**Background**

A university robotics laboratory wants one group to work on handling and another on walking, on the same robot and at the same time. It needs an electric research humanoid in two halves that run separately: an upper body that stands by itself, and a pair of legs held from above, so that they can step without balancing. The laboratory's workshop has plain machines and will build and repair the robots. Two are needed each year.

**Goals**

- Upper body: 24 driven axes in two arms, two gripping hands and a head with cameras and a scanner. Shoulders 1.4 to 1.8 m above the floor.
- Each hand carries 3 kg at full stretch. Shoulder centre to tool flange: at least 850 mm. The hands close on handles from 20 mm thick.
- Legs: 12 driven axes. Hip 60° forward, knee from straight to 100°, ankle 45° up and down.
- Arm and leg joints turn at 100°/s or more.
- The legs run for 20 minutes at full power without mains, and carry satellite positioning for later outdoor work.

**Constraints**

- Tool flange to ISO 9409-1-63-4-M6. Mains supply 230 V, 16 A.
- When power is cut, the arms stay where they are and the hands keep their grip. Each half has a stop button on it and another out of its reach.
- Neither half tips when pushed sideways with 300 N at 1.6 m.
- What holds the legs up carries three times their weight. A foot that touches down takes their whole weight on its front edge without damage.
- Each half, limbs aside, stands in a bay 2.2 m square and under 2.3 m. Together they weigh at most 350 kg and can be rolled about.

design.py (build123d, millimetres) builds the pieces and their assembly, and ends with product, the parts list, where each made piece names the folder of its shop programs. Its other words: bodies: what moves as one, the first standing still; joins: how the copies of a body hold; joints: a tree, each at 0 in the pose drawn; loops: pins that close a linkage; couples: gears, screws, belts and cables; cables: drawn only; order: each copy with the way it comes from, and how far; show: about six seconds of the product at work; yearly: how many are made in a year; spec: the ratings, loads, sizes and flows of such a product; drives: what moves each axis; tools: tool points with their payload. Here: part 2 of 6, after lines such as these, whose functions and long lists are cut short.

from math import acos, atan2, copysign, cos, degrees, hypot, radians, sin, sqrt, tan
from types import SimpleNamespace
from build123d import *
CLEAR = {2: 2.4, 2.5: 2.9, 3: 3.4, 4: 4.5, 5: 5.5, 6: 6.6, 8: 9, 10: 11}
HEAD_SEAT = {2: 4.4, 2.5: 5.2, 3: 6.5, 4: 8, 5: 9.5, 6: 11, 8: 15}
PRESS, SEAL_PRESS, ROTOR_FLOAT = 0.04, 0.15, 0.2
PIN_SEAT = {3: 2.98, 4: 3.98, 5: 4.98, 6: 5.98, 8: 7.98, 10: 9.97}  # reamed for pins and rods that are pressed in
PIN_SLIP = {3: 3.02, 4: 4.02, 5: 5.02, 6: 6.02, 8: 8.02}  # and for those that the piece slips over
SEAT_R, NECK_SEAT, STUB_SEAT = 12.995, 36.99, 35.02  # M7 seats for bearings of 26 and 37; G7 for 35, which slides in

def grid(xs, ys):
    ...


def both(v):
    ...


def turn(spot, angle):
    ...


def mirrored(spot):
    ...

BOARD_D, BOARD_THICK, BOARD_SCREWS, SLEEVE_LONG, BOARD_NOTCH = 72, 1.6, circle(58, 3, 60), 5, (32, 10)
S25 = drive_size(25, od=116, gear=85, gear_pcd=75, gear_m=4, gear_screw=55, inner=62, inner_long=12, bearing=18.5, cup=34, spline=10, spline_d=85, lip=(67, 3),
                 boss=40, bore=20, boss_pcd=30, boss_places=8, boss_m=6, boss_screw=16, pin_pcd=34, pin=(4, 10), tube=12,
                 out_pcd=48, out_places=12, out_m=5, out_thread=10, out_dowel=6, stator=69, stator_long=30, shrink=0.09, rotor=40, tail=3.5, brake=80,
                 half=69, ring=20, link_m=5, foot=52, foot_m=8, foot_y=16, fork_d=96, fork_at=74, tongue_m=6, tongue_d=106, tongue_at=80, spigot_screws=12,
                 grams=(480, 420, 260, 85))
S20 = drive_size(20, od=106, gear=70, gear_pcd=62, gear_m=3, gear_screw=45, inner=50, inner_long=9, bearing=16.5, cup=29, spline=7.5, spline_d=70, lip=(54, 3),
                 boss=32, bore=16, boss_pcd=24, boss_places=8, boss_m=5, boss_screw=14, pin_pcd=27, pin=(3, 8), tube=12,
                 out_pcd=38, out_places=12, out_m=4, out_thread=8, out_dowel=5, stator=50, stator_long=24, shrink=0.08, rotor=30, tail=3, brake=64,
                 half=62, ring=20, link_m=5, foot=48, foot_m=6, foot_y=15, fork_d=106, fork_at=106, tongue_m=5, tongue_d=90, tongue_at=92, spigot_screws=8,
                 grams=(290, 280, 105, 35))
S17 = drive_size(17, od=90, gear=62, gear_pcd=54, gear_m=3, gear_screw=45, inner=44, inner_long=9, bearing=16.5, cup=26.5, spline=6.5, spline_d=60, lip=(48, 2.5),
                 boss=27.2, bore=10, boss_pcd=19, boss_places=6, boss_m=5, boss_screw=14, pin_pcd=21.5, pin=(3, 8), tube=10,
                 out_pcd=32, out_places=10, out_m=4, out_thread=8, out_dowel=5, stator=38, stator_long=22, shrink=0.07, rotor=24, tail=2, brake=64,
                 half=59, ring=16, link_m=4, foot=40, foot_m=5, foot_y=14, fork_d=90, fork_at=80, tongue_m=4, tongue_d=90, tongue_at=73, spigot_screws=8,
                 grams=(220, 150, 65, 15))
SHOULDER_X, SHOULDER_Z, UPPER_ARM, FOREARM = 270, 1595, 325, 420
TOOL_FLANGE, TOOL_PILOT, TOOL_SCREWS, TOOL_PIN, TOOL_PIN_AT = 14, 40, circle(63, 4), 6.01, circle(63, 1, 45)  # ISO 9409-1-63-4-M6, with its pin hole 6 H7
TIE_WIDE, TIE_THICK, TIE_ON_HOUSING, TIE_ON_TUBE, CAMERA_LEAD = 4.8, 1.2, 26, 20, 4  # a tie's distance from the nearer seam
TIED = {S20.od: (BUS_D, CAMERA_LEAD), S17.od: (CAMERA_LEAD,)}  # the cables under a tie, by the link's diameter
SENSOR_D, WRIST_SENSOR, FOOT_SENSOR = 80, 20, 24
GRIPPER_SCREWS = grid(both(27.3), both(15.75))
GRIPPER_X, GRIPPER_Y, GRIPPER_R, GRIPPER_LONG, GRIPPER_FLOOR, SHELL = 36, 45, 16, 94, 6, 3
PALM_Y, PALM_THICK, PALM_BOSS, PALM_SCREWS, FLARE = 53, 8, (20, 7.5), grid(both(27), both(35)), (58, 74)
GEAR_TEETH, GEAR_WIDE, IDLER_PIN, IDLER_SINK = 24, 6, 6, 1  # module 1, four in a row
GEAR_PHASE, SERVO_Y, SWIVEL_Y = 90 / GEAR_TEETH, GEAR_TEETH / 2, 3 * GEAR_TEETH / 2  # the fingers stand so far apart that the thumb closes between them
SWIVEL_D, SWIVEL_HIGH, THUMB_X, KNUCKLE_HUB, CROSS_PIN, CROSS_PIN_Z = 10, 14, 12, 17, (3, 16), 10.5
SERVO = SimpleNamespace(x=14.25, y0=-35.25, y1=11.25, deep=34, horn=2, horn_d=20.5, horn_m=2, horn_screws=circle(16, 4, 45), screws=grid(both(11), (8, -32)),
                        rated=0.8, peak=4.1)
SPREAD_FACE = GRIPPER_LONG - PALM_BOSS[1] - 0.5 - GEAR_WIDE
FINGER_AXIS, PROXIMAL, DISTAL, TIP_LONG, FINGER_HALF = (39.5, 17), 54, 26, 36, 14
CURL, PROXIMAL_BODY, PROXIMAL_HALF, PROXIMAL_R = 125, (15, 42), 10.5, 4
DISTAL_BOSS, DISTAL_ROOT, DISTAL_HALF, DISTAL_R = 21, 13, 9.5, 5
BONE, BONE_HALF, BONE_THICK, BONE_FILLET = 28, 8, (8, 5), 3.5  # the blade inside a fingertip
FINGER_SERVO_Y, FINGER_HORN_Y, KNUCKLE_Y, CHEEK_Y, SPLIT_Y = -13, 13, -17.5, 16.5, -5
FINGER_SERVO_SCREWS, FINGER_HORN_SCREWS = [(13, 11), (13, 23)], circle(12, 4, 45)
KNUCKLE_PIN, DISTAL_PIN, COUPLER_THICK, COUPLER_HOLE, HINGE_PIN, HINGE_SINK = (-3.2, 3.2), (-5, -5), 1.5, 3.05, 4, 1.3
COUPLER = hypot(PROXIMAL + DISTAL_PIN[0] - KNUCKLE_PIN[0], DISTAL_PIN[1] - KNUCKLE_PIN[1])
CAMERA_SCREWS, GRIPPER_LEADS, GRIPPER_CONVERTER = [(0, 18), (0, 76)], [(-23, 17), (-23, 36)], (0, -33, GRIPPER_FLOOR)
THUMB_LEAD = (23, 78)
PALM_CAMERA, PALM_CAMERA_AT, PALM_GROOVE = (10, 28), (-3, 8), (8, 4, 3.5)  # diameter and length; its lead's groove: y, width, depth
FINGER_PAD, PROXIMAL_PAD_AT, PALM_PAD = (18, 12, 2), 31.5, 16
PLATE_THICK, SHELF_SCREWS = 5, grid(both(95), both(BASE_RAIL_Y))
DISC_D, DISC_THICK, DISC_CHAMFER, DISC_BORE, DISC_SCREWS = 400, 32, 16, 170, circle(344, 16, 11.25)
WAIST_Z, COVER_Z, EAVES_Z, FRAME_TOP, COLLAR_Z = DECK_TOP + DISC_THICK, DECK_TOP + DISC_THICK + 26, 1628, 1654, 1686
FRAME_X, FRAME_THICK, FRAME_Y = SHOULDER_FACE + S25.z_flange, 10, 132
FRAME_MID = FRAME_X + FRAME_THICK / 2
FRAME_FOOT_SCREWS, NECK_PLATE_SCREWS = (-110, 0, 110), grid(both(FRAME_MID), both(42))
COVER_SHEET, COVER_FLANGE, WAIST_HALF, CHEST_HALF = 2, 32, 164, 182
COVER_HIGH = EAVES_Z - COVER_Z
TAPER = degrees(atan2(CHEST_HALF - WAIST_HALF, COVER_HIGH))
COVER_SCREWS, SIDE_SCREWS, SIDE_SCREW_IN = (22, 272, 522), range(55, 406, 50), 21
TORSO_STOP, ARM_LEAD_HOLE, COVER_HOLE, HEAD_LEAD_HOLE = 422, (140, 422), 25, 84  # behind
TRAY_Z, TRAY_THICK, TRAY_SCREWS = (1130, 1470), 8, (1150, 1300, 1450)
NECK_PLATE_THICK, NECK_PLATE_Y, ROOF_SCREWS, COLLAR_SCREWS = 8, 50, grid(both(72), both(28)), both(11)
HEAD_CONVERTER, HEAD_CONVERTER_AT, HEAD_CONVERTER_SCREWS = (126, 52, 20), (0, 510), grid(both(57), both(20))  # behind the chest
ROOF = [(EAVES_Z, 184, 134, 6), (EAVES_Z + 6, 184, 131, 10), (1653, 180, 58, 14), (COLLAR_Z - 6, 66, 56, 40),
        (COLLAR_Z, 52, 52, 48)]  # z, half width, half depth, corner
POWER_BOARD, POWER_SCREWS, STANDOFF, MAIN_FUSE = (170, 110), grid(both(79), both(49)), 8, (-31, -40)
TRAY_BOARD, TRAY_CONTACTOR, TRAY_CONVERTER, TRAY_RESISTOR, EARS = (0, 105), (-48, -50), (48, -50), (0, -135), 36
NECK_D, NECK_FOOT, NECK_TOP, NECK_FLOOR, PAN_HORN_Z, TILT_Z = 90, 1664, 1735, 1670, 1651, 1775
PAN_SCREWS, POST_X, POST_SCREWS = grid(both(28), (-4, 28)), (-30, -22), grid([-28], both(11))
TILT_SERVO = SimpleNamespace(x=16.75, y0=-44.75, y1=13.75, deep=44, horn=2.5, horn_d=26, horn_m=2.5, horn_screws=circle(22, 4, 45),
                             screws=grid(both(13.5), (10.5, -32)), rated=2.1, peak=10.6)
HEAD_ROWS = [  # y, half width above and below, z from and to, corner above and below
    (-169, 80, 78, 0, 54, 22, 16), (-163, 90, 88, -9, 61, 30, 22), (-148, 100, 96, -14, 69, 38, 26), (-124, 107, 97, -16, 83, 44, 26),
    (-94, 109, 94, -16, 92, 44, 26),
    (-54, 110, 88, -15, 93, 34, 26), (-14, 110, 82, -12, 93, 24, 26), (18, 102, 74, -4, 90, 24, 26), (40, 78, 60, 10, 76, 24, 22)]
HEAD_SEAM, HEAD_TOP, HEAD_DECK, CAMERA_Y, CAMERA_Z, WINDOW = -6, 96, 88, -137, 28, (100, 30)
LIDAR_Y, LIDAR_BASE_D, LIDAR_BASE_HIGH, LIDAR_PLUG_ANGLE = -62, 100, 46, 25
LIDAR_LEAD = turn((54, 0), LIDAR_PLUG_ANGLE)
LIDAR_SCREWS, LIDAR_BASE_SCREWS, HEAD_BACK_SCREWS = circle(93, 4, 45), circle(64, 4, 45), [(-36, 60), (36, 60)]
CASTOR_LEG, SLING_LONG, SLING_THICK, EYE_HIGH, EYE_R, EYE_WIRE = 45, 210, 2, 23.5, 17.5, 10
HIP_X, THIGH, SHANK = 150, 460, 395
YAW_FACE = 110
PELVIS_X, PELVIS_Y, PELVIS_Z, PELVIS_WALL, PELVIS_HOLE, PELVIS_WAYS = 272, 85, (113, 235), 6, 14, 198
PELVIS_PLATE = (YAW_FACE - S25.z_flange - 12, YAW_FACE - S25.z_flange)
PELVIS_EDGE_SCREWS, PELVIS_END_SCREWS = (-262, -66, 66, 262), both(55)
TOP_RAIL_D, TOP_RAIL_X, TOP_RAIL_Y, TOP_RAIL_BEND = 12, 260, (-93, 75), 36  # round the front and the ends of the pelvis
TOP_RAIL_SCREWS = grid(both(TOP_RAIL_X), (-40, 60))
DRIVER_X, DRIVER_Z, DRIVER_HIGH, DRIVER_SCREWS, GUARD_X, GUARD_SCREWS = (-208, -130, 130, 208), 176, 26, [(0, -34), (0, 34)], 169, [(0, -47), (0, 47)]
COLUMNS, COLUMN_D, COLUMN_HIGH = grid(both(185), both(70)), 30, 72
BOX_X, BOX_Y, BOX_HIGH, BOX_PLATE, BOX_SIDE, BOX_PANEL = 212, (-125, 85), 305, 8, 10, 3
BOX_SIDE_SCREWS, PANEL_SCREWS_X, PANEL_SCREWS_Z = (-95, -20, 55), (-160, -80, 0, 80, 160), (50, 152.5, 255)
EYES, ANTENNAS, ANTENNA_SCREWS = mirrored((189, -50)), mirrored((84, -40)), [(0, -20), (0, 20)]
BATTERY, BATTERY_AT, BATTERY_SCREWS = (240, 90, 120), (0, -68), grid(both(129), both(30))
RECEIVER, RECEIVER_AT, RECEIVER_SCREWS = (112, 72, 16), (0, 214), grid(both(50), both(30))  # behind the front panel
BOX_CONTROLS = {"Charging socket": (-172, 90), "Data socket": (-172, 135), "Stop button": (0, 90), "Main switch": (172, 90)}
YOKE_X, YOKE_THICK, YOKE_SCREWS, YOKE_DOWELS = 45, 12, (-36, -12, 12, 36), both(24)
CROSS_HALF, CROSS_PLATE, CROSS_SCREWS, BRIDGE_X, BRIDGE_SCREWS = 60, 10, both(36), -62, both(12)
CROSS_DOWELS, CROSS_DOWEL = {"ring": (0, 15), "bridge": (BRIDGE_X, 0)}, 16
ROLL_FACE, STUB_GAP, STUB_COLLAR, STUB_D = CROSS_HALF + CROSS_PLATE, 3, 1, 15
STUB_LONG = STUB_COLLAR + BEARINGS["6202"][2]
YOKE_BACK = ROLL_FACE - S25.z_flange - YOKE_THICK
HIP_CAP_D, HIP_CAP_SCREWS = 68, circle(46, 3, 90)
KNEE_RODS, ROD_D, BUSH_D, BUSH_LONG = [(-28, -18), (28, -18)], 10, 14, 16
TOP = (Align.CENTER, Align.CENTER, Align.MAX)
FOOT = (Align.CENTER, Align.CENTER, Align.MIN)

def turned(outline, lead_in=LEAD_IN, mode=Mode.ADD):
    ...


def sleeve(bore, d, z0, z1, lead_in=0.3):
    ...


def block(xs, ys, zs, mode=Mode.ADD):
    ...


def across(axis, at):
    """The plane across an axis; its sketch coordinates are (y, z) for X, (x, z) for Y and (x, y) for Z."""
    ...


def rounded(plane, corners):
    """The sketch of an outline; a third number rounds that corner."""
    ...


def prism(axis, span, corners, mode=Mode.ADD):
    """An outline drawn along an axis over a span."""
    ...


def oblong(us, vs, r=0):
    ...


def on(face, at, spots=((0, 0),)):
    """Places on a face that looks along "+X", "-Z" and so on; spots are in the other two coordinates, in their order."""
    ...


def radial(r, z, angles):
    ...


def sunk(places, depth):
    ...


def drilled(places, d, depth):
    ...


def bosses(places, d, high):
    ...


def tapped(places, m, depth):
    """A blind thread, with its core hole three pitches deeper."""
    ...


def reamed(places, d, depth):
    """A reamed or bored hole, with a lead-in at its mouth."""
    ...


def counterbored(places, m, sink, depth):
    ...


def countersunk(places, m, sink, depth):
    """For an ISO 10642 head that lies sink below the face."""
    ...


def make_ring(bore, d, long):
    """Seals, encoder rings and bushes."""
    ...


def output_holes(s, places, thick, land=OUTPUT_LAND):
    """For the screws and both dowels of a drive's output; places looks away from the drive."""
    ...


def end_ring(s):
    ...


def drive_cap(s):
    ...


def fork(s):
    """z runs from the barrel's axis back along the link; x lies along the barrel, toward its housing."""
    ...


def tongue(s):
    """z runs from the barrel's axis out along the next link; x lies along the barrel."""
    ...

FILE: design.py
def make_end_ring_25():
    return end_ring(S25)


def make_end_ring_20():
    return end_ring(S20)


def make_end_ring_17():
    return end_ring(S17)


def make_drive_cap_25():
    return drive_cap(S25)


def make_drive_cap_20():
    return drive_cap(S20)


def make_drive_cap_17():
    return drive_cap(S17)


def make_fork_25():
    return fork(S25)


def make_fork_20():
    return fork(S20)


def make_fork_17():
    return fork(S17)


def make_tongue_25():
    return tongue(S25)


def make_tongue_20():
    return tongue(S20)


def make_tongue_17():
    return tongue(S17)


def make_cable_tie(d):
    """Round a link of diameter d and the cables that lie side by side on it, at +x."""
    over = d / 2 + max(TIED[d])
    with BuildPart() as p:
        for grown, mode in ((TIE_THICK, Mode.ADD), (0, Mode.SUBTRACT)):
            r, top, half = d / 2 + grown, over + grown, sum(TIED[d]) / 2 + grown
            leaves = degrees(atan2(half, top) + acos(r / hypot(top, half)))
            with BuildSketch() as band:
                with BuildLine():
                    ThreePointArc(turn((r, 0), leaves), (-r, 0), turn((r, 0), -leaves))
                    Polyline(turn((r, 0), -leaves), (top, -half), (top, half), turn((r, 0), leaves))
                make_face()
            extrude(band.sketch, TIE_WIDE / 2, both=True, mode=mode)
        block((over + TIE_THICK / 2, over + 6), both(3), both(4))
    return p.part


# ======================================================================= GRIPPERS


def make_wrist_sensor():
    pilot = TOOL_PILOT / 2 - 0.02
    with BuildPart() as p:
        turned([(0, -3), (pilot, -3), (pilot, 0), (SENSOR_D / 2, 0), (SENSOR_D / 2, 8), (SENSOR_D / 2 - 1, 8), (SENSOR_D / 2 - 1, 10), (SENSOR_D / 2, 10),
                (SENSOR_D / 2, WRIST_SENSOR), (0, WRIST_SENSOR)])
        bosses(on("-Z", 0, TOOL_PIN_AT), TOOL_PIN - 0.03, 6)
        counterbored(on("+Z", WRIST_SENSOR, TOOL_SCREWS), 6, 14, WRIST_SENSOR)
        drilled(on("+Z", WRIST_SENSOR, GRIPPER_SCREWS), 4, 8)
    return p.part


def make_servo_case(s):
    """z = 0 is the face of its horn."""
    with BuildPart() as p:
        prism("Z", (-s.horn - s.deep, -s.horn), oblong(both(s.x), (s.y0, s.y1), 2))
        drilled(on("+Z", -s.horn), s.horn_d + 0.2, 6.1 - s.horn)
        drilled(on("-Z", -s.horn - s.deep, s.screws), 2.5, 5)
    return p.part


def make_servo_horn(s):
    with BuildPart() as p:
        turned([(0, 0), (s.horn_d / 2, 0), (s.horn_d / 2, -6), (0, -6)], 0.3)
        drilled(on("+Z", 0, s.horn_screws), s.horn_m, 5)
    return p.part


def make_gripper_body():
    seat = SPREAD_FACE - SERVO.horn - SERVO.deep
    with BuildPart() as p:
        loft([rounded(across("Z", z), oblong(both(GRIPPER_X), both(y), GRIPPER_R))
              for z, y in ((0, GRIPPER_Y), (FLARE[0], GRIPPER_Y), (FLARE[1], PALM_Y), (GRIPPER_LONG, PALM_Y))], ruled=True)
        prism("Z", (GRIPPER_FLOOR, GRIPPER_LONG), oblong(both(GRIPPER_X - SHELL), both(GRIPPER_Y - SHELL), GRIPPER_R - SHELL), Mode.SUBTRACT)
        prism("Z", (SPREAD_FACE - 0.5, GRIPPER_LONG), oblong(both(18), both(PALM_Y - SHELL), 4), Mode.SUBTRACT)  # the gears' case
        bosses(on("+Z", 0, PALM_SCREWS), 11, GRIPPER_LONG)
        drilled(on("+Z", GRIPPER_LONG, PALM_SCREWS), 2.3, 10)
        prism("Z", (0, seat), oblong(both(SERVO.x + 2), (SERVO_Y + SERVO.y0 - 2, SERVO_Y + SERVO.y1 + 2), 4))  # the spread servo's seat
        prism("Z", (0, seat - 6), oblong(both(6), (SERVO_Y - 26, SERVO_Y + 2), 3), Mode.SUBTRACT)
        counterbored(on("-Z", 0, shifted(SERVO.screws, (0, SERVO_Y))), 2.5, seat - 6, seat)
        drilled(on("+Z", GRIPPER_FLOOR, GRIPPER_SCREWS), CLEAR[4], GRIPPER_FLOOR)
        bosses(on("-X", GRIPPER_X - 1, CAMERA_SCREWS), 8, 7)
        drilled(on("+X", GRIPPER_X, CAMERA_SCREWS), 2.3, 8)
        drilled(on("-X", -GRIPPER_X, GRIPPER_LEADS), 12, SHELL + 0.5)
        drilled(on("+X", GRIPPER_X, [THUMB_LEAD]), 6, 2 * SHELL)
        for side in both(1):
            prism("Y", (side * (GRIPPER_Y - 1), side * GRIPPER_Y), oblong(both(14), (14, FLARE[0] - 6), 5), Mode.SUBTRACT)
    return p.part


def make_gripper_converter():
    with BuildPart() as p:
        prism("Z", (0, 40), oblong(both(18), both(7), 2))
    return p.part


def make_gripper_camera():
    """The electronics of the camera whose head stands in the palm."""
    with BuildPart() as p:
        prism("Z", (24, 70), oblong((0, 12), both(15), 4))
        block((0, 2.5), both(6), (12, 82))
        drilled(on("+X", 2.5, CAMERA_SCREWS), 3.2, 2.5)
    return p.part


def make_palm_camera():
    d, long = PALM_CAMERA
    with BuildPart() as p:  # its lens lies just under the tops of the knuckles
        turned([(0, 0), (d / 2, 0), (d / 2, long), (3, long), (3, long - 0.5), (0, long - 0.5)], 0.3)
    return p.part


def cross_hole(x, z):
    drilled(on("+Y", KNUCKLE_HUB / 2, [(x, z)]), CROSS_PIN[0], KNUCKLE_HUB)


def make_palm():
    """z = 0 is the face that the knuckles stand on. Bosses under it take the swivels' bushes and the idler's pin."""
    boss, high = PALM_BOSS
    with BuildPart() as p:
        prism("Z", (-PALM_THICK, 0), oblong(both(GRIPPER_X), both(PALM_Y), GRIPPER_R))
        bosses(on("+Z", 0, [(THUMB_X, 0)]), SWIVEL_D - 0.02, SWIVEL_HIGH)
        cross_hole(THUMB_X, CROSS_PIN_Z)
        bosses(on("-Z", -PALM_THICK, grid([0], (-SWIVEL_Y, -SERVO_Y, SWIVEL_Y))), boss, high)
        block(both(boss / 2), (-SWIVEL_Y, -SERVO_Y), (-PALM_THICK - high, -PALM_THICK))
        reamed(on("+Z", 0, grid([0], both(SWIVEL_Y))), BUSH_D, PALM_THICK + high)
        reamed(on("-Z", -PALM_THICK - high, [(0, -SERVO_Y)]), IDLER_PIN, PALM_THICK + high)
        counterbored(on("+Z", 0, PALM_SCREWS), 3, 3, PALM_THICK)
        y, wide, deep = PALM_GROOVE
        drilled(on("+Z", 0, [PALM_CAMERA_AT]), PALM_CAMERA[0] + 0.1, deep)
        block((PALM_CAMERA_AT[0], GRIPPER_X), (y - wide / 2, y + wide / 2), (-deep, 0), Mode.SUBTRACT)
    return p.part


def involute_gear(teeth, wide, phase, backlash=0.1):
    """Module 1, 20 degrees; a gap lies at the angle phase from +x."""
    pitch, base = teeth / 2, teeth / 2 * cos(radians(20))
    unwound = lambda r: degrees(tan(acos(base / r)) - acos(base / r))
    half = lambda r: 90 / teeth - degrees(backlash / 2 / pitch) + unwound(pitch) - unwound(max(r, base))
    at = lambda r, a: (r * cos(radians(a)), r * sin(radians(a)))
    with BuildSketch() as wheel:
        with BuildLine():
            for k in range(teeth):
                a, radii = phase + 360 * (k + 0.5) / teeth, (base, pitch, pitch + 1)
                up, down = [at(r, a - half(r)) for r in radii], [at(r, a + half(r)) for r in radii[::-1]]
                ThreePointArc(*up)
                Line(up[-1], down[0])
                ThreePointArc(*down)
                gap = (a + half(base), a + 360 / teeth - half(base))
                Polyline(down[-1], at(pitch - 1.25, gap[0]), at(pitch - 1.25, gap[1]), at(base, gap[1]))
        make_face()
    extrude(wheel.sketch, wide)


def make_swivel_gear():
    """Its shaft runs in a bush of the palm, and is pinned to a knuckle."""
    face, r = GRIPPER_LONG + PALM_THICK - SPREAD_FACE, SWIVEL_D / 2 - 0.01
    with BuildPart() as p:
        involute_gear(GEAR_TEETH, GEAR_WIDE, GEAR_PHASE)
        turned([(0, 0), (r, 0, 0), (r, face + SWIVEL_HIGH), (0, face + SWIVEL_HIGH)])
        cross_hole(0, face + CROSS_PIN_Z)
    return p.part


def make_spread_drive_gear():
    with BuildPart() as p:
        involute_gear(GEAR_TEETH, GEAR_WIDE, GEAR_PHASE)
        drilled(on("+Z", GEAR_WIDE, SERVO.horn_screws), CLEAR[2], GEAR_WIDE)
    return p.part


def make_spread_idler_gear():
    with BuildPart() as p:
        involute_gear(GEAR_TEETH, GEAR_WIDE, GEAR_PHASE)
        drilled(on("-Z", 0), IDLER_PIN, GEAR_WIDE)
        drilled(on("-Z", 0), HEAD_SEAT[IDLER_PIN], IDLER_SINK)
    return p.part


def make_knuckle():
    """Its hub sits on a swivel; x runs along the open finger."""
    (x, z), r = FINGER_AXIS, KNUCKLE_HUB / 2
    leaves = turn((r, 0), -135)
    with BuildPart() as p:
        prism("Z", (0.3, z - 10), [leaves, (sum(leaves) - KNUCKLE_Y, KNUCKLE_Y), (x + 7, KNUCKLE_Y), (x + 7, r), (0, r)])
        bosses(on("+Z", 0.3), KNUCKLE_HUB, z + 9.7)
        block((9, x + 7), (KNUCKLE_Y, FINGER_SERVO_Y), (0.3, z + 10))
        reamed(on("-Z", 0.3), SWIVEL_D, SWIVEL_HIGH + 1)
        cross_hole(0, CROSS_PIN_Z)
        counterbored(on("-Y", KNUCKLE_Y, FINGER_SERVO_SCREWS), 2, 2, FINGER_SERVO_Y - KNUCKLE_Y)
        drilled(on("-Y", KNUCKLE_Y, [(x + KNUCKLE_PIN[0], z + KNUCKLE_PIN[1])]), 3, FINGER_SERVO_Y - KNUCKLE_Y)
    return p.part


def make_spring_pin():
    d, long = CROSS_PIN
    with BuildPart() as p:
        sleeve(0.6 * d, d + PRESS, -long / 2, long / 2)
        block((0, d), both(0.15), both(long), Mode.SUBTRACT)
    return p.part


def make_finger_servo_case():
    x, z = FINGER_AXIS
    with BuildPart() as p:
        prism("Y", (FINGER_SERVO_Y, 10), oblong((9, x + 9.5), (z - 10, z + 10), 2))
        drilled(on("+Y", 10, [FINGER_AXIS]), 16.2, 3.1)
        drilled(on("-Y", FINGER_SERVO_Y, FINGER_SERVO_SCREWS), 2, 5)
    return p.part


def make_finger_servo_horn():
    with BuildPart() as p:
        bosses(on("-Y", FINGER_HORN_Y), 16, 6)
        drilled(on("+Y", FINGER_HORN_Y, FINGER_HORN_SCREWS), 2, 5)
    return p.part


def make_finger_pad():
    long, wide, thick = FINGER_PAD
    with BuildPart() as p:
        prism("Z", (0, thick), oblong(both(long / 2), both(wide / 2), 3))
    return p.part


def make_palm_pad():
    with BuildPart() as p:
        bosses(on("+Z", 0), PALM_PAD, FINGER_PAD[2])
    return p.part


def make_proximal_segment():
    """A cheek on the servo's horn, the body, and the lug of the hinge."""
    (x0, x1), h, heel = PROXIMAL_BODY, PROXIMAL_HALF, PROXIMAL_BODY[0] + 5.5
    with BuildPart() as p:
        prism("Y", (FINGER_HORN_Y, CHEEK_Y), [(-9.5, -9, 9), (x0, -h), (heel, h), (-9.5, 9, 9)])
        prism("Y", (-FINGER_HALF, CHEEK_Y), [(x0, -h), (x1, -h), (x1, h), (heel, h), (x0, 3)])  # its heel clears the servo when the hand is shut
        prism("Y", (SPLIT_Y, CHEEK_Y), [(x1, -h), (PROXIMAL + 8, -7, 7), (PROXIMAL + 8, 7, 7), (x1, h)])
        prism("X", both(2 * PROXIMAL), oblong((-FINGER_HALF, CHEEK_Y), both(h), PROXIMAL_R), Mode.INTERSECT)
        counterbored(on("+Y", CHEEK_Y, FINGER_HORN_SCREWS), 2, 1.5, CHEEK_Y - FINGER_HORN_Y)
        drilled(on("+Y", CHEEK_Y, [(PROXIMAL, 0)]), HINGE_PIN, CHEEK_Y - SPLIT_Y)
    return p.part


def bone(x, mode):
    """From the face at x, with the fillets that the mill leaves at its root."""
    root, end = (t / 2 for t in BONE_THICK)
    half = [(x - 1, root + BONE_FILLET + 0.5, 0), (x, root + BONE_FILLET + 0.5, 0), (x, root, BONE_FILLET), (x + BONE, end, 2)]
    prism("Y", both(BONE_HALF), half + [(u, -v, r) for u, v, r in half[::-1]], mode)


def make_distal_segment():
    with BuildPart() as p:
        bosses(on("+Y", KNUCKLE_Y), DISTAL_BOSS, SPLIT_Y - 0.3 - KNUCKLE_Y)
        prism("Y", (-FINGER_HALF, SPLIT_Y - 0.3), [(0, -DISTAL_BOSS / 2), (DISTAL_ROOT, -DISTAL_HALF), (DISTAL_ROOT, DISTAL_HALF), (0, DISTAL_BOSS / 2)])
        prism("X", (DISTAL_ROOT, DISTAL), oblong(both(FINGER_HALF), both(DISTAL_HALF), DISTAL_R))
        bone(DISTAL, Mode.ADD)
        drilled(on("-Y", KNUCKLE_Y), HINGE_PIN, SPLIT_Y - KNUCKLE_Y)
        drilled(on("-Y", KNUCKLE_Y), 6.5, HINGE_SINK)
        drilled(on("-Y", KNUCKLE_Y, [DISTAL_PIN]), 3, SPLIT_Y - KNUCKLE_Y)
    return p.part


def make_fingertip():
    """A rubber cap on the distal segment's blade: it grips with its nose as with its belly."""
    with BuildPart() as p:
        for x, wide, thick in ((0, 28, 19), (12, 27.5, 18.5), (23, 25, 17), (31, 19.5, 12.5), (TIP_LONG, 9, 5)):
            with BuildSketch(Plane.YZ.offset(x)):
                RectangleRounded(wide, thick, 0.4 * thick)
        loft()
        bone(0, Mode.SUBTRACT)
    return p.part


def make_finger_coupler():
    with BuildPart() as p:
        with BuildSketch():
            SlotCenterPoint((COUPLER / 2, 0), (0, 0), 7)
        extrude(amount=COUPLER_THICK)
        drilled(on("+Z", COUPLER_THICK, [(0, 0), (COUPLER, 0)]), COUPLER_HOLE, COUPLER_THICK)
    return p.part


def make_clevis_pin(d, length):
    (head, high), r = {4: (6, 1), 6: (10, 2)}[d], d / 2 - 0.02
    with BuildPart() as p:
        turned([(0, -length), (r, -length), (r, 0), (head / 2, 0), (head / 2, high), (0, high)])
    return p.part


def make_headed_pin(d, length):
    head, high = 0.875 * d, 0.6 * d
    with BuildPart() as p:
        turned([(0, -length), (d / 2, -length), (d / 2, 0), (head, 0), (head, 0.4 * high), (d / 2, high), (0, high)], 0.3)
    return p.part


# ======================================================================= TORSO


def make_base_disc():
    with BuildPart() as p:
        turned([(DISC_BORE / 2, 0), (DISC_D / 2, 0), (DISC_D / 2, DISC_THICK, DISC_CHAMFER), (DISC_BORE / 2, DISC_THICK)], 0)
        drilled(on("+Z", DISC_THICK, DISC_SCREWS), CLEAR[6], DISC_THICK)
        counterbored(on("-Z", 0, grid(both(FRAME_MID), FRAME_FOOT_SCREWS)), 5, DISC_THICK - 18, DISC_THICK)
    return p.part


def shoulder_screws():
    return [(y, SHOULDER_Z + x) for x, y in S25.flange_screws]


def make_torso_frame():
    """Stands across x, and carries a shoulder drive."""
    xs = both(FRAME_THICK / 2)
    with BuildPart() as p:
        prism("X", xs, [(-FRAME_Y, WAIST_Z), (FRAME_Y, WAIST_Z), (FRAME_Y, EAVES_Z - 10), (62, FRAME_TOP - 12), (49, FRAME_TOP), (-49, FRAME_TOP),
                        (-62, FRAME_TOP - 12), (-FRAME_Y, EAVES_Z - 10)])
        for ys, zs in grid(((-FRAME_Y + 22, -16), (16, FRAME_Y - 22)), ((1084, 1280), (1304, 1505))):
            prism("X", xs, oblong(ys, zs, 20), Mode.SUBTRACT)
        drilled(on("+X", xs[1], [(0, SHOULDER_Z)]), S25.nose + 0.1, FRAME_THICK)
        drilled(on("+X", xs[1], shoulder_screws()), CLEAR[5], FRAME_THICK)
        drilled(on("+X", xs[1], [(0, z) for z in TRAY_SCREWS]), CLEAR[4], FRAME_THICK)
        tapped(on("-Z", WAIST_Z, [(0, y) for y in FRAME_FOOT_SCREWS]), 5, 14)
        tapped(on("+Z", FRAME_TOP, [(0, y) for y in both(NECK_PLATE_SCREWS[1][1])]), 5, 10)
        for face, y in (("-Y", -FRAME_Y), ("+Y", FRAME_Y)):
            tapped(on(face, y, [(0, COVER_Z + z) for z in COVER_SCREWS]), 4, 10)
    return p.part


def shifted(spots, by):
    return [(x + by[0], y + by[1]) for x, y in spots]


def ears(centre):
    return shifted([(-EARS, 0), (EARS, 0)], centre)


def make_torso_tray():
    high = (TRAY_Z[1] - TRAY_Z[0]) / 2
    with BuildPart() as p:
        block(both(FRAME_X), both(high), (-TRAY_THICK, 0))
        drilled(on("+Z", 0, shifted(POWER_SCREWS, TRAY_BOARD)), 3, TRAY_THICK)
        drilled(on("+Z", 0, ears(TRAY_CONTACTOR) + ears(TRAY_CONVERTER) + ears(TRAY_RESISTOR)), 4, TRAY_THICK)
        for face, x in (("-X", -FRAME_X), ("+X", FRAME_X)):
            tapped(on(face, x, [(z - sum(TRAY_Z) / 2, -TRAY_THICK / 2) for z in TRAY_SCREWS]), 4, 12)
    return p.part


def make_power_board():
    with BuildPart() as p:
        block(both(POWER_BOARD[0] / 2), both(POWER_BOARD[1] / 2), (0, BOARD_THICK))
        drilled(on("+Z", BOARD_THICK, POWER_SCREWS), 3.2, BOARD_THICK)
        drilled(on("+Z", BOARD_THICK, [MAIN_FUSE]), 2.4, BOARD_THICK)
    return p.part


def make_flat_unit(size, screws):
    """A converter or receiver that is screwed to the back of a panel."""
    with BuildPart() as p:
        prism("Z", (0, size[2]), oblong(both(size[0] / 2), both(size[1] / 2), 4))
        drilled(on("-Z", 0, screws), 3, 8)
    return p.part


def make_eared_unit(wide, deep, high, r):
    """A contactor, converter or resistor on two ears."""
    with BuildPart() as p:
        prism("Z", (0, 3), oblong(both(EARS + 6), both(8), 4))
        prism("Z", (0, high), oblong(both(wide / 2), both(deep / 2), r))
        drilled(on("+Z", 3, ears((0, 0))), CLEAR[4], 3)
    return p.part


PANEL_HOLE, PANEL_DEEP = 22.3, 40
PANEL_BODY = [(0, -PANEL_DEEP), (10, -PANEL_DEEP), (10, -16), (11, -16), (11, 0), (15, 0), (15, 8)]


def make_stop_button():
    with BuildPart() as p:
        turned(PANEL_BODY + [(10, 8), (10, 16), (20, 16), (20, 24, 4), (0, 24)])
    return p.part


STATION_SCREWS, STATION_HIGH = [(-20, -48), (20, 48)], 54


def make_stop_station():
    with BuildPart() as p:
        prism("Z", (0, PLATE_THICK), oblong(both(34), both(60), 8))
        prism("Z", (0, STATION_HIGH), oblong(both(34), both(34), 8))
        drilled(on("+Z", PLATE_THICK, STATION_SCREWS), CLEAR[8], PLATE_THICK)
    return p.part


def make_stop_station_knob():
    with BuildPart() as p:
        turned([(r, STATION_HIGH + z, *edge) for r, z, *edge in ((0, 0), (10, 0), (10, 16), (20, 16), (20, 24, 4), (0, 24))])
    return p.part


def make_main_switch():
    with BuildPart() as p:
        turned(PANEL_BODY + [(0, 8)])
        prism("Z", (8, 22), oblong(both(4), both(14), 3))
    return p.part


def make_charging_socket():
    with BuildPart() as p:
        turned(PANEL_BODY + [(12, 8), (12, 14), (0, 14)])
    return p.part


def make_data_socket():
    with BuildPart() as p:  # an RJ45 jack of 11.7 x 8 at each end
        turned(PANEL_BODY + [(0, 8)])
        for zs in ((-6, 8), (-PANEL_DEEP, 14 - PANEL_DEEP)):
            block(both(5.85), both(4), zs, Mode.SUBTRACT)
    return p.part


def cover_edge(side):
    """The outer corner of a torso cover along its sloping side: x looks outward for side 1 and inward for side -1, y runs up the edge."""
    return Location((side * WAIST_HALF, 0, 0), (0, 0, -side * TAPER))


def side_screws(side, inward=0):
    return [cover_edge(side) * p for p in on("+X" if side > 0 else "-X", -side * inward, [(y, SIDE_SCREW_IN) for y in SIDE_SCREWS])]


def torso_cover(rear):
    """Lies on its face, with its flanges up."""
    t, bend, long = COVER_SHEET, 2 * COVER_SHEET, COVER_HIGH - 1
    with BuildPart() as p:
        corners = [(cover_edge(side) * Pos(-side * bend, y)).position for side, y in ((1, 0), (1, long), (-1, long), (-1, 0))]
        prism("Z", (0, t), [(c.X, c.Y) for c in corners])
        for side in both(1):
            with BuildPart(mode=Mode.PRIVATE) as flange:
                prism("Y", (0, long), [(-side * (bend + 1), 0), (0, 0, bend), (0, COVER_FLANGE), (-side * t, COVER_FLANGE), (-side * t, t, t),
                                       (-side * (bend + 1), t)])
            with Locations(cover_edge(side)):
                add(flange.part)
            drilled(side_screws(side), 4.2, t)
        drilled(on("+Z", t, grid(both(FRAME_MID), COVER_SCREWS)), CLEAR[4], t)
        if rear:
            drilled(on("+Z", t, [(0, TORSO_STOP)]), PANEL_HOLE, t)
            drilled(on("+Z", t, mirrored(ARM_LEAD_HOLE)), COVER_HOLE, t)
            for x, y in grid(both(45), range(80, 180, 16)):
                prism("Z", (0, t), oblong((x - 30, x + 30), (y - 3, y + 3), 2.5), Mode.SUBTRACT)
        else:
            drilled(on("+Z", t, shifted(HEAD_CONVERTER_SCREWS, HEAD_CONVERTER_AT)), CLEAR[3], t)
    return p.part


def make_front_cover():
    return torso_cover(False)


def make_rear_cover():
    return torso_cover(True)


def make_side_panel():
    half = FRAME_Y + COVER_SHEET
    with BuildPart() as p:
        block(both(half - 4), (0, COVER_HIGH - 1), (0, COVER_SHEET))
        drilled(on("+Z", COVER_SHEET, [(0, SHOULDER_Z - COVER_Z)]), S25.fork_d + 6, COVER_SHEET)
        drilled(on("+Z", COVER_SHEET, grid(both(half - SIDE_SCREW_IN), SIDE_SCREWS)), CLEAR[3], COVER_SHEET)
    return p.part


def make_clinch_nut():
    with BuildPart() as p:
        turned([(1.5, -0.9), (2.1, -0.9), (2.1, 0), (3.15, 0), (3.15, 1.5), (1.5, 1.5)], 0)
    return p.part


def roof(inset):
    sections = []
    for k, (z, x, y, r) in enumerate(ROOF):
        with BuildSketch(Plane.XY.offset(z - inset * (k > 0) - (inset > 0 and k == 0))) as section:
            RectangleRounded(2 * (x - inset), 2 * (y - inset), r - inset)
        sections.append(section.sketch)
    loft(sections, ruled=True, mode=Mode.SUBTRACT if inset else Mode.ADD)


ROOF_SEAT, COLLAR_BOSS = FRAME_TOP + NECK_PLATE_THICK + 6, 8.5


def make_shoulder_cover():
    top = FRAME_TOP + NECK_PLATE_THICK
    with BuildPart() as p:
        roof(0)
        roof(SHELL)
        bosses(on("+Z", top, ROOF_SCREWS), 13, 14)
        counterbored(on("+Z", COLLAR_Z, ROOF_SCREWS), 4, COLLAR_Z - ROOF_SEAT, COLLAR_Z - top)
        collar = on("-Y", -NECK_PLATE_Y, grid(COLLAR_SCREWS, [FRAME_TOP + NECK_PLATE_THICK / 2]))
        bosses(collar, 8, COLLAR_BOSS)
        drilled(sunk(collar, -COLLAR_BOSS), CLEAR[3], COLLAR_BOSS)
        drilled(on("+Z", COLLAR_Z), NECK_D + 2, 10)
        drilled(on("+X", 200, [(0, SHOULDER_Z)]), S25.fork_d + 5, 400)
        drilled(on("+Z", COLLAR_Z, [(0, HEAD_LEAD_HOLE)]), 18, 50)
    return p.part


# ======================================================================= NECK AND HEAD


def make_neck_plate():
    t = NECK_PLATE_THICK
    with BuildPart() as p:
        prism("Z", (0, t), oblong(both(FRAME_X + FRAME_THICK + 2), both(NECK_PLATE_Y), 5))
        reamed(on("+Z", t), NECK_SEAT, 7)
        drilled(on("+Z", t), 33, t)
        countersunk(on("+Z", t, NECK_PLATE_SCREWS), 5, 0.2, t)
        countersunk(on("+Z", t, PAN_SCREWS), 4, 0.2, t)
        drilled(on("+Z", t, ROOF_SCREWS), 4, t)
        tapped(on("-Y", -NECK_PLATE_Y, grid(COLLAR_SCREWS, [t / 2])), 3, 9)
    return p.part


PAN_SEAT = PAN_HORN_Z - SERVO.horn - SERVO.deep


def make_pan_bracket():
    with BuildPart() as p:
        prism("Y", (-14, 38), [(-33, PAN_SEAT - 6), (33, PAN_SEAT - 6), (33, FRAME_TOP), (23, FRAME_TOP), (23, PAN_SEAT), (-23, PAN_SEAT), (-23, FRAME_TOP),
                               (-33, FRAME_TOP)])
        tapped(on("+Z", FRAME_TOP, PAN_SCREWS), 4, 10)
        drilled(on("+Z", PAN_SEAT, [(x, -y) for x, y in SERVO.screws]), CLEAR[2.5], 6)
    return p.part


def make_neck():
    r, bearing = NECK_D / 2, FRAME_TOP + NECK_PLATE_THICK
    with BuildPart() as p:
        turned([(0, PAN_HORN_Z), (12.5, PAN_HORN_Z), (12.5, bearing), (14, bearing), (14, NECK_FOOT), (r, NECK_FOOT), (r, NECK_TOP), (r - SHELL, NECK_TOP),
                (r - SHELL, NECK_FLOOR), (0, NECK_FLOOR)])
        drilled(on("+Z", NECK_FLOOR), 22, NECK_FLOOR - PAN_HORN_Z - 16)
        drilled(on("-Z", PAN_HORN_Z, SERVO.horn_screws), CLEAR[2], 16)
        countersunk(on("-Z", NECK_FOOT, POST_SCREWS), 4, 0.2, NECK_FLOOR - NECK_FOOT)
    return p.part


def tilt_servo_screws():
    return [(x, TILT_Z + y) for x, y in TILT_SERVO.screws]


def make_neck_post():
    with BuildPart() as p:
        prism("X", POST_X, [(-18, NECK_FLOOR), (18, NECK_FLOOR), (18, TILT_Z + 15, 3), (-18, TILT_Z + 15, 3)])
        block((POST_X[0] - 4, POST_X[0]), both(18), (NECK_FLOOR, NECK_FLOOR + 20))
        counterbored(on("-X", POST_X[0], tilt_servo_screws()), 2.5, 4, POST_X[1] - POST_X[0])
        drilled(on("-X", POST_X[0], [(0, TILT_Z)]), PIN_SEAT[6], POST_X[1] - POST_X[0])
        tapped(on("-Z", NECK_FLOOR, POST_SCREWS), 4, 12)
    return p.part


TILT_HORN_X = POST_X[1] + TILT_SERVO.deep + TILT_SERVO.horn


def make_head_frame():
    deck = HEAD_DECK
    with BuildPart() as p:
        for xs in ((TILT_HORN_X, TILT_HORN_X + 6), (POST_X[0] - 6.5, POST_X[0] - 0.5)):
            prism("X", xs, [(-14, -14, 12), (14, -14, 12), (14, 70), (-14, deck - 1), (-100, deck - 1), (-100, 66), (-30, 40)])
        prism("Z", (deck - 11, deck), oblong(both(38), (-100, -16), 8))
        prism("X", both(34), [(CAMERA_Y, CAMERA_Z - 10), (CAMERA_Y + 6, CAMERA_Z - 10), (CAMERA_Y + 6, 62), (-96, deck - 10), (-96, deck - 2), (-102, deck - 2),
                              (CAMERA_Y, 66)])
        block(both(42), (4, 14), (54, 66))
        drilled(on("+Y", 14, HEAD_BACK_SCREWS), 2.3, 10)
        drilled(on("+Z", deck, shifted(LIDAR_BASE_SCREWS, (0, LIDAR_Y))), 3.3, 12)
        drilled(on("+Y", CAMERA_Y + 6, [(x, CAMERA_Z) for x in both(14)]), CLEAR[3], 6)
        drilled(on("+X", TILT_HORN_X + 6, TILT_SERVO.horn_screws), CLEAR[TILT_SERVO.horn_m], 6)
        drilled(on("-X", POST_X[0] - 6.5), 6.25, 6)
    return p.part


def head_form(inset):
    sections = []
    for k, (y, top, bottom, z0, z1, r_top, r_bottom) in enumerate(HEAD_ROWS):
        half = [(bottom - inset, z0 + inset, r_bottom - inset), (top - inset, z1 - inset, r_top - inset)]
        sections.append(rounded(across("Y", y + inset * (0.5 ** k - (k == len(HEAD_ROWS) - 1))), half + [(-x, z, r) for x, z, r in half[::-1]]))
    loft(sections, mode=Mode.SUBTRACT if inset else Mode.ADD)

def head_shell(keep):
    face = HEAD_ROWS[0][0]
    with BuildPart() as p:
        head_form(0)
        with Locations((0, LIDAR_Y, HEAD_TOP)):
            Cone(LIDAR_BASE_D / 2 + 9, LIDAR_BASE_D / 2 + 1, 16, align=TOP)
        head_form(SHELL)
        bosses(on("+Z", HEAD_DECK, [(0, LIDAR_Y)]), 80, HEAD_TOP - HEAD_DECK - 1)
        prism("Z", (-30, 12), oblong(both(50), (-92, 60), 30), Mode.SUBTRACT)  # room for the neck
        block(both(150), (HEAD_SEAM - 0.1, 100) if keep == "front" else (-200, HEAD_SEAM + 0.1), (-50, 150), Mode.SUBTRACT)
        if keep == "front":
            for wide, high, deep in ((*WINDOW, 1.5), (WINDOW[0] - 8, WINDOW[1] - 8, SHELL + 1)):
                prism("Y", (face, face + deep), oblong(both(wide / 2), (CAMERA_Z - high / 2, CAMERA_Z + high / 2), 3), Mode.SUBTRACT)
            drilled(on("+Z", HEAD_TOP, shifted(LIDAR_BASE_SCREWS, (0, LIDAR_Y))), CLEAR[4], HEAD_TOP - HEAD_DECK)
            drilled(on("+Z", HEAD_TOP, shifted([LIDAR_LEAD], (0, LIDAR_Y))), 7, 12)
        else:
            bosses(on("+Y", 14, HEAD_BACK_SCREWS), 11, 24)
            counterbored(on("+Y", 40, HEAD_BACK_SCREWS), 3, 22, 26)
    return p.part


def make_head_shell():
    return head_shell("front")


def make_head_back():
    return head_shell("back")


def make_face_window():
    with BuildPart() as p:
        prism("Z", (0, 1.5), oblong(both(WINDOW[0] / 2 - 0.3), both(WINDOW[1] / 2 - 0.3), 3))
    return p.part


def make_depth_camera():
    with BuildPart() as p:
        prism("Y", (-25, 0), oblong(both(45), both(12.5), 10))
        drilled(on("+Y", 0, [(x, 0) for x in both(14)]), 3, 6)
        drilled(on("-Y", -25, [(x, 0) for x in (-32, -10, 18, 32)]), 9, 1)
    return p.part


def make_lidar_base():
    r = LIDAR_BASE_D / 2
    with BuildPart() as p:
        turned([(12, 0), (r, 0), (r, LIDAR_BASE_HIGH), (r - 7, LIDAR_BASE_HIGH), (r - 7, 4), (12, 4)])
        drilled(on("+Z", 4, LIDAR_BASE_SCREWS), CLEAR[4], 4)
        tapped(on("+Z", LIDAR_BASE_HIGH, LIDAR_SCREWS), 3, 8)
    return p.part


def make_lidar():
    with BuildPart() as p:
        turned([(0, 0), (LIDAR_BASE_D / 2, 0), (LIDAR_BASE_D / 2, 4), (42.5, 4), (42.5, 24), (39, 24), (39, 56), (42.5, 56), (42.5, 80), (0, 80)])
        with PolarLocations(33, 24), Locations((0, 0, 68)):  # cooling fins
            Box(22, 4, 12, align=FOOT, mode=Mode.SUBTRACT)
        bosses(radial(40, 14, [LIDAR_PLUG_ANGLE]), 12, 18)  # angled plug
        drilled(on("+Z", 4, LIDAR_SCREWS), CLEAR[3], 4)
    return p.part


def make_lidar_window():
    return make_ring(78, 81, 32)


# ======================================================================= PELVIS AND BOX


def make_pelvis_plate():
    z0, z1 = PELVIS_PLATE
    with BuildPart() as p:
        block(both(PELVIS_X), both(PELVIS_Y), PELVIS_PLATE)
        for x in both(HIP_X):
            reamed(on("+Z", z1, [(x, 0)]), S25.nose + 0.1, z1 - z0)
            drilled(on("+Z", z1, shifted(S25.flange_screws, (x, 0))), CLEAR[5], z1 - z0)
        prism("Z", PELVIS_PLATE, oblong(both(82), both(58), 20), Mode.SUBTRACT)
        for side in both(1):
            face = "+" if side > 0 else "-"
            tapped(on(face + "Y", side * PELVIS_Y, [(x, (z0 + z1) / 2) for x in PELVIS_EDGE_SCREWS]), 5, 12)
            tapped(on(face + "X", side * PELVIS_X, [(y, (z0 + z1) / 2) for y in PELVIS_END_SCREWS]), 5, 12)
    return p.part


PELVIS_LID = (PELVIS_Z[1] - 8, PELVIS_Z[1])


def make_pelvis_lid():
    z0, z1 = PELVIS_LID
    with BuildPart() as p:
        block(both(PELVIS_X), both(PELVIS_Y), PELVIS_LID)
        prism("Z", PELVIS_LID, oblong(both(HIP_X), both(40)), Mode.SUBTRACT)
        drilled(on("+Z", z1, mirrored((HIP_X, 0))), S25.od + 3, z1 - z0)  # a yaw drive's cap and board come out here
        drilled(on("+Z", z1, COLUMNS), CLEAR[8], z1 - z0)
        drilled(on("+Z", z1, TOP_RAIL_SCREWS), 4, z1 - z0)
        for face, y in (("-Y", -PELVIS_Y), ("+Y", PELVIS_Y)):
            tapped(on(face, y, [(x, (z0 + z1) / 2) for x in PELVIS_EDGE_SCREWS]), 4, 12)
    return p.part


def make_pelvis_rail():
    (front, back), x = TOP_RAIL_Y, TOP_RAIL_X
    with BuildPart() as p:
        with BuildLine() as path:
            FilletPolyline((-x, back), (-x, front), (x, front), (x, back), radius=TOP_RAIL_BEND)
        with BuildSketch(Plane((-x, back, 0), z_dir=(0, -1, 0))):
            Circle(TOP_RAIL_D / 2)
        sweep(path=path.wire())
        drilled(on("+Z", TOP_RAIL_D / 2, TOP_RAIL_SCREWS), CLEAR[4], TOP_RAIL_D)
    return p.part


def make_pelvis_face():
    """Front and back are alike; y is the height."""
    t = PELVIS_WALL
    with BuildPart() as p:
        prism("Z", (0, t), [(-PELVIS_X - t, PELVIS_Z[0], 25), (PELVIS_X + t, PELVIS_Z[0], 25), (PELVIS_X + t, PELVIS_Z[1] + 3, 6),
                            (-PELVIS_X - t, PELVIS_Z[1] + 3, 6)])
        drilled(on("+Z", t, [(x, sum(PELVIS_PLATE) / 2) for x in PELVIS_EDGE_SCREWS]), CLEAR[5], t)
        drilled(on("+Z", t, [(x, sum(PELVIS_LID) / 2) for x in PELVIS_EDGE_SCREWS]), CLEAR[4], t)
        for x in DRIVER_X:
            drilled(on("+Z", t, shifted(DRIVER_SCREWS, (x, DRIVER_Z))), 4, t)
        for x in both(GUARD_X):
            drilled(on("+Z", t, shifted(GUARD_SCREWS, (x, DRIVER_Z))), 4, t)
            drilled(on("+Z", t, [(x, PELVIS_WAYS)]), PELVIS_HOLE, t)
        drilled(on("+Z", t, ears((0, DRIVER_Z))), 4, t)
        drilled(on("+Z", t, [(0, PELVIS_WAYS)]), 12, t)
    return p.part


def make_pelvis_end():
    t = PELVIS_WALL
    with BuildPart() as p:
        block(both(PELVIS_Y), (PELVIS_Z[0] + 25, PELVIS_Z[1]), (0, t))
        drilled(on("+Z", t, [(y, sum(PELVIS_PLATE) / 2) for y in PELVIS_END_SCREWS]), CLEAR[5], t)
        drilled(on("+Z", t, [(0, PELVIS_WAYS)]), PELVIS_HOLE, t)
    return p.part


def make_servo_driver():
    with BuildPart() as p:
        block(both(29), both(39), (0, 4))
        prism("Y", both(29), [(-29, 0), (29, 0), (29, DRIVER_HIGH, 5), (-29, DRIVER_HIGH, 5)])
        drilled(on("+Z", 4, DRIVER_SCREWS), CLEAR[4], 4)
    return p.part


def make_driver_guard():
    with BuildPart() as p:
        prism("Z", (0, 22), oblong(both(84), both(53), 30))
        prism("Z", (0, 22), oblong(both(77), both(41.5), 16), Mode.SUBTRACT)
        counterbored(on("+Z", 22, GUARD_SCREWS), 4, 16, 22)
    return p.part


def make_inertial_unit():
    with BuildPart() as p:
        turned([(0, 0), (31, 0), (31, 22), (26, 32), (14, 38), (0, 39)])
        prism("Z", (0, 3), oblong(both(EARS + 6), both(8), 4))
        drilled(on("+Z", 3, ears((0, 0))), CLEAR[4], 3)
    return p.part


def make_waist_column():
    with BuildPart() as p:
        turned([(0, 0), (COLUMN_D / 2, 0), (COLUMN_D / 2, COLUMN_HIGH), (0, COLUMN_HIGH)], 1)
        tapped(on("+Z", COLUMN_HIGH) + on("-Z", 0), 8, 16)
    return p.part


def box_plate(top):
    t, x = BOX_PLATE, BOX_X - BOX_SIDE
    with BuildPart() as p:
        block(both(x), BOX_Y, (0, t))
        for side, y in zip("-+", BOX_Y):
            tapped(on(side + "Y", y, [(u, t / 2) for u in PANEL_SCREWS_X]), 4, 9)
            tapped(on(side + "X", x if side == "+" else -x, [(v, t / 2) for v in BOX_SIDE_SCREWS]), 4, 12)
        if top:
            drilled(on("+Z", t, EYES), CLEAR[10], t)
            for at in ANTENNAS:
                drilled(on("+Z", t, shifted(ANTENNA_SCREWS, at)), CLEAR[4], t)
                drilled(on("+Z", t, [at]), 12, t)
            prism("Z", (0, 5), oblong(both(170), (10, 65), 12), Mode.SUBTRACT)
        else:
            drilled(on("+Z", t, COLUMNS), CLEAR[8], t)
            drilled(on("+Z", t, shifted(BATTERY_SCREWS, BATTERY_AT)), 5, t)
            prism("Z", (0, t), oblong(both(100), (0, 55), 15), Mode.SUBTRACT)
    return p.part


def make_box_floor():
    return box_plate(False)


def make_box_roof():
    return box_plate(True)


BOX_TRAY_SCREWS = (160, 280)


def make_box_side():
    """x is the depth about the box's middle, y the height; z = 0 is the inner face."""
    half, t = (BOX_Y[1] - BOX_Y[0]) / 2, BOX_SIDE
    with BuildPart() as p:
        block(both(half), (-3, BOX_HIGH + 3), (0, t))
        for xs in ((-half + 18, -14), (14, half - 18)):
            prism("Z", (0, t - 2.5), oblong(xs, (20, BOX_HIGH - 20), 12), Mode.SUBTRACT)
        drilled(on("+Z", t, grid([y - sum(BOX_Y) / 2 for y in BOX_SIDE_SCREWS], (BOX_PLATE / 2, BOX_HIGH - BOX_PLATE / 2)) + [(0, z)
                for z in BOX_TRAY_SCREWS]), CLEAR[4], t)
        for face, x in (("-X", -half), ("+X", half)):
            tapped(on(face, x, [(z, t / 2) for z in PANEL_SCREWS_Z]), 4, 9)
    return p.part


def panel_screws():
    return grid(PANEL_SCREWS_X, (BOX_PLATE / 2, BOX_HIGH - BOX_PLATE / 2)) + grid(both(BOX_X - BOX_SIDE / 2), PANEL_SCREWS_Z)


def box_panel(rear):
    with BuildPart() as p:
        prism("Z", (0, BOX_PANEL), oblong(both(BOX_X + 2), (-3, BOX_HIGH + 3), 3))
        drilled(on("+Z", BOX_PANEL, panel_screws()), CLEAR[4], BOX_PANEL)
        for x in both(88):
            prism("Z", (0, BOX_PANEL), oblong((x - 5, x + 5), (200, 238), 4.5), Mode.SUBTRACT)
        if rear:
            drilled(on("+Z", BOX_PANEL, BOX_CONTROLS.values()), PANEL_HOLE, BOX_PANEL)
            for x, y in grid(both(110), range(50, 130, 16)):
                prism("Z", (0, BOX_PANEL), oblong((x - 35, x + 35), (y - 3, y + 3), 2.5), Mode.SUBTRACT)
        else:
            drilled(on("+Z", BOX_PANEL, shifted(RECEIVER_SCREWS, RECEIVER_AT)), CLEAR[3], BOX_PANEL)
    return p.part


def make_box_front():
    return box_panel(False)


def make_box_back():
    return box_panel(True)


BOX_UNITS = {"board": (-115, 0), "Contactor": (20, 36), "Converter": (125, 36), "Braking resistor": (75, -44)}
BOX_COMPUTER_SCREWS = grid(both(82), both(15))


def make_box_tray():
    x = BOX_X - BOX_SIDE
    with BuildPart() as p:
        block(both(x), both(72), (-TRAY_THICK, 0))
        drilled(on("+Z", 0, shifted(POWER_SCREWS, BOX_UNITS["board"])), 3, TRAY_THICK)
        drilled(on("+Z", 0, [spot for name, at in BOX_UNITS.items() if name != "board" for spot in ears(at)] + BOX_COMPUTER_SCREWS), 4, TRAY_THICK)
        for side, at in (("-X", -x), ("+X", x)):
            tapped(on(side, at, [(z - sum(BOX_TRAY_SCREWS) / 2, -TRAY_THICK / 2) for z in BOX_TRAY_SCREWS]), 4, 12)
    return p.part


def make_cased_unit(size, screws, m):
    """A battery or computer on a flange."""
    with BuildPart() as p:
        prism("Z", (0, size[2]), oblong(both(size[0] / 2), both(size[1] / 2), 6))
        block(both(screws[-1][0] + 7), both(screws[-1][1] + 7), (0, 3))
        drilled(on("+Z", 3, screws), CLEAR[m], 3)
    return p.part


def make_antenna():
    with BuildPart() as p:
        turned([(0, 0), (27, 0), (27, 8), (17, 14), (17, 36), (30, 48), (68, 60), (68, 62), (0, 62)], 0)
        drilled(on("-Z", 0, ANTENNA_SCREWS), 4, 7)
    return p.part


def make_antenna_dome():
    with BuildPart() as p:
        with BuildSketch(Plane.XZ):
            with BuildLine():
                Polyline((0, 82), (0, 62), (70, 62), (70, 65))
                ThreePointArc((70, 65), (36, 77.5), (0, 82))
            make_face()
        revolve(axis=Axis.Z)
    return p.part


def make_eye_bolt(m, long):
    with BuildPart() as p:
        turned([(0, -long), (m / 2, -long), (m / 2, 0), (12.5, 0), (12.5, 5), (6, 9), (0, 9)], 0)
        with Locations(Location((0, 0, EYE_HIGH), (90, 0, 0))):
            Torus(EYE_R, EYE_WIRE / 2)
    return p.part


def make_sling():
    """A webbing sling, drawn out along z; each end is gathered and tied round the ring of an eye bolt."""
    r = EYE_WIRE / 2 + SLING_THICK
    with BuildPart() as p:
        bosses(on("+X", -6, [(0, 0), (0, SLING_LONG)]), 2 * r, 12)
        prism("Y", both(SLING_THICK / 2), [(-6, 0), (6, 0), (15, 80), (15, SLING_LONG - 50), (6, SLING_LONG), (-6, SLING_LONG),
                                           (-15, SLING_LONG - 50), (-15, 80)])
        with Locations(*on("+Y", 0, [(0, -EYE_R), (0, SLING_LONG + EYE_R)])):
            Torus(EYE_R, EYE_WIRE / 2, mode=Mode.SUBTRACT)
    return p.part


# ======================================================================= HIPS


def output_seat(s, places, thick):
    """A plate that bolts to a drive's output: places looks at the drive, and the screws come from the other side."""
    reamed(places, s.pilot, thick)
    output_holes(s, [places[0] * on("-Z", -thick)[0]], thick)


YOKE_Z, YOKE_FRONT = (YAW_FACE - YOKE_THICK, YAW_FACE), -ROLL_FACE - STUB_GAP


def make_yoke_top():
    with BuildPart() as p:
        block(both(YOKE_X), (YOKE_FRONT, YOKE_BACK), YOKE_Z)
        prism("Z", YOKE_Z, oblong(both(28), (48, 98), 12), Mode.SUBTRACT)
        output_seat(S25, on("+Z", YAW_FACE), YOKE_THICK)
        for face, y in (("-Y", YOKE_FRONT), ("+Y", YOKE_BACK)):
            tapped(on(face, y, [(x, sum(YOKE_Z) / 2) for x in YOKE_SCREWS]), 5, 15)
            reamed(on(face, y, [(x, sum(YOKE_Z) / 2) for x in YOKE_DOWELS]), PIN_SEAT[6], 12)
    return p.part


def make_yoke_back():
    ys = (YOKE_BACK, YOKE_BACK + YOKE_THICK)
    with BuildPart() as p:
        prism("Y", ys, [(-YOKE_X, YAW_FACE), (-57, 30, 40), (-57, -58, 55), (57, -58, 55), (57, 30, 40), (YOKE_X, YAW_FACE)])
        prism("Y", ys, oblong(both(28), (66, 88), 10), Mode.SUBTRACT)
        reamed(on("+Y", ys[1]), S25.nose + 0.1, YOKE_THICK)
        drilled(on("+Y", ys[1], S25.flange_screws + [(x, sum(YOKE_Z) / 2) for x in YOKE_SCREWS]), CLEAR[5], YOKE_THICK)
        reamed(on("-Y", ys[0], [(x, sum(YOKE_Z) / 2) for x in YOKE_DOWELS]), PIN_SLIP[6], YOKE_THICK)
    return p.part


def bearing_seat(places, thick):
    reamed(places, STUB_SEAT, STUB_LONG - STUB_GAP)
    drilled(places, 30, thick)


def make_yoke_cheek():
    ys = (YOKE_FRONT - CROSS_PLATE, YOKE_FRONT)
    with BuildPart() as p:
        prism("Y", ys, [(-YOKE_X, YAW_FACE), (-58, 62, 30), (-36, -35, 30), (36, -35, 30), (58, 62, 30), (YOKE_X, YAW_FACE)])
        for side in both(1):
            prism("Y", ys, [(side * 12, 88, 7), (side * 38, 88, 7), (side * 44, 60, 7), (side * 32, 34, 7), (side * 12, 46, 7)], Mode.SUBTRACT)
        bearing_seat(on("+Y", YOKE_FRONT), CROSS_PLATE)
        drilled(on("+Y", YOKE_FRONT, [(x, sum(YOKE_Z) / 2) for x in YOKE_SCREWS]), CLEAR[5], CROSS_PLATE)
        reamed(on("+Y", YOKE_FRONT, [(x, sum(YOKE_Z) / 2) for x in YOKE_DOWELS]), PIN_SLIP[6], CROSS_PLATE)
        drilled(on("+Y", YOKE_FRONT, HIP_CAP_SCREWS), 3, CROSS_PLATE)
    return p.part


def make_hip_cap():
    with BuildPart() as p:
        turned([(15, 0), (HIP_CAP_D / 2, 0), (HIP_CAP_D / 2, 12, 4), (0, 12), (0, 9), (15, 9)], 0)
        counterbored(on("+Z", 12, HIP_CAP_SCREWS), 3, 7, 12)
    return p.part


def make_cross_ring():
    xs = both(CROSS_PLATE / 2)
    with BuildPart() as p:
        prism("X", xs, oblong(both(CROSS_HALF), both(CROSS_HALF), 16))
        reamed(on("-X", xs[0]), S25.nose + 0.1, CROSS_PLATE)
        drilled(on("+X", xs[1], S25.flange_screws), CLEAR[5], CROSS_PLATE)
        for face, y in (("-Y", -CROSS_HALF), ("+Y", CROSS_HALF)):
            tapped(on(face, y, [(0, z) for z in CROSS_SCREWS]), 5, 13)
            reamed(on(face, y, [CROSS_DOWELS["ring"]]), PIN_SEAT[5], CROSS_DOWEL / 2)
    return p.part


def cross_plate(side):
    ys, face = (side * CROSS_HALF, side * ROLL_FACE), "+Y" if side > 0 else "-Y"
    with BuildPart() as p:
        prism("Y", ys, [(BRIDGE_X - 7, -20, 4), (-14, -45, 8), (12, -45, 8), (32, -18, 12), (32, 18, 12), (12, 45, 8), (-14, 45, 8), (BRIDGE_X - 7, 20, 4)])
        counterbored(on(face, ys[1], [(0, z) for z in CROSS_SCREWS] + [(BRIDGE_X, z) for z in BRIDGE_SCREWS]), 5, 5.5, CROSS_PLATE)
        reamed(on("-Y" if side > 0 else "+Y", ys[0], CROSS_DOWELS.values()), PIN_SLIP[5], CROSS_PLATE)
        output_seat(S25, on(face, ys[1]), CROSS_PLATE) if side > 0 else reamed(on(face, ys[1]), STUB_D, CROSS_PLATE)
    return p.part


def make_cross_back():
    return cross_plate(1)


def make_cross_front():
    return cross_plate(-1)


def make_cross_bridge():
    with BuildPart() as p:
        block((BRIDGE_X - 5, BRIDGE_X + 5), both(CROSS_HALF), both(20))
        reamed(on("-X", BRIDGE_X - 5), STUB_D, 10)
        for face, y in (("-Y", -CROSS_HALF), ("+Y", CROSS_HALF)):
            tapped(on(face, y, [(BRIDGE_X, z) for z in BRIDGE_SCREWS]), 5, 13)
            reamed(on(face, y, [CROSS_DOWELS["bridge"]]), PIN_SEAT[5], CROSS_DOWEL / 2)
    return p.part
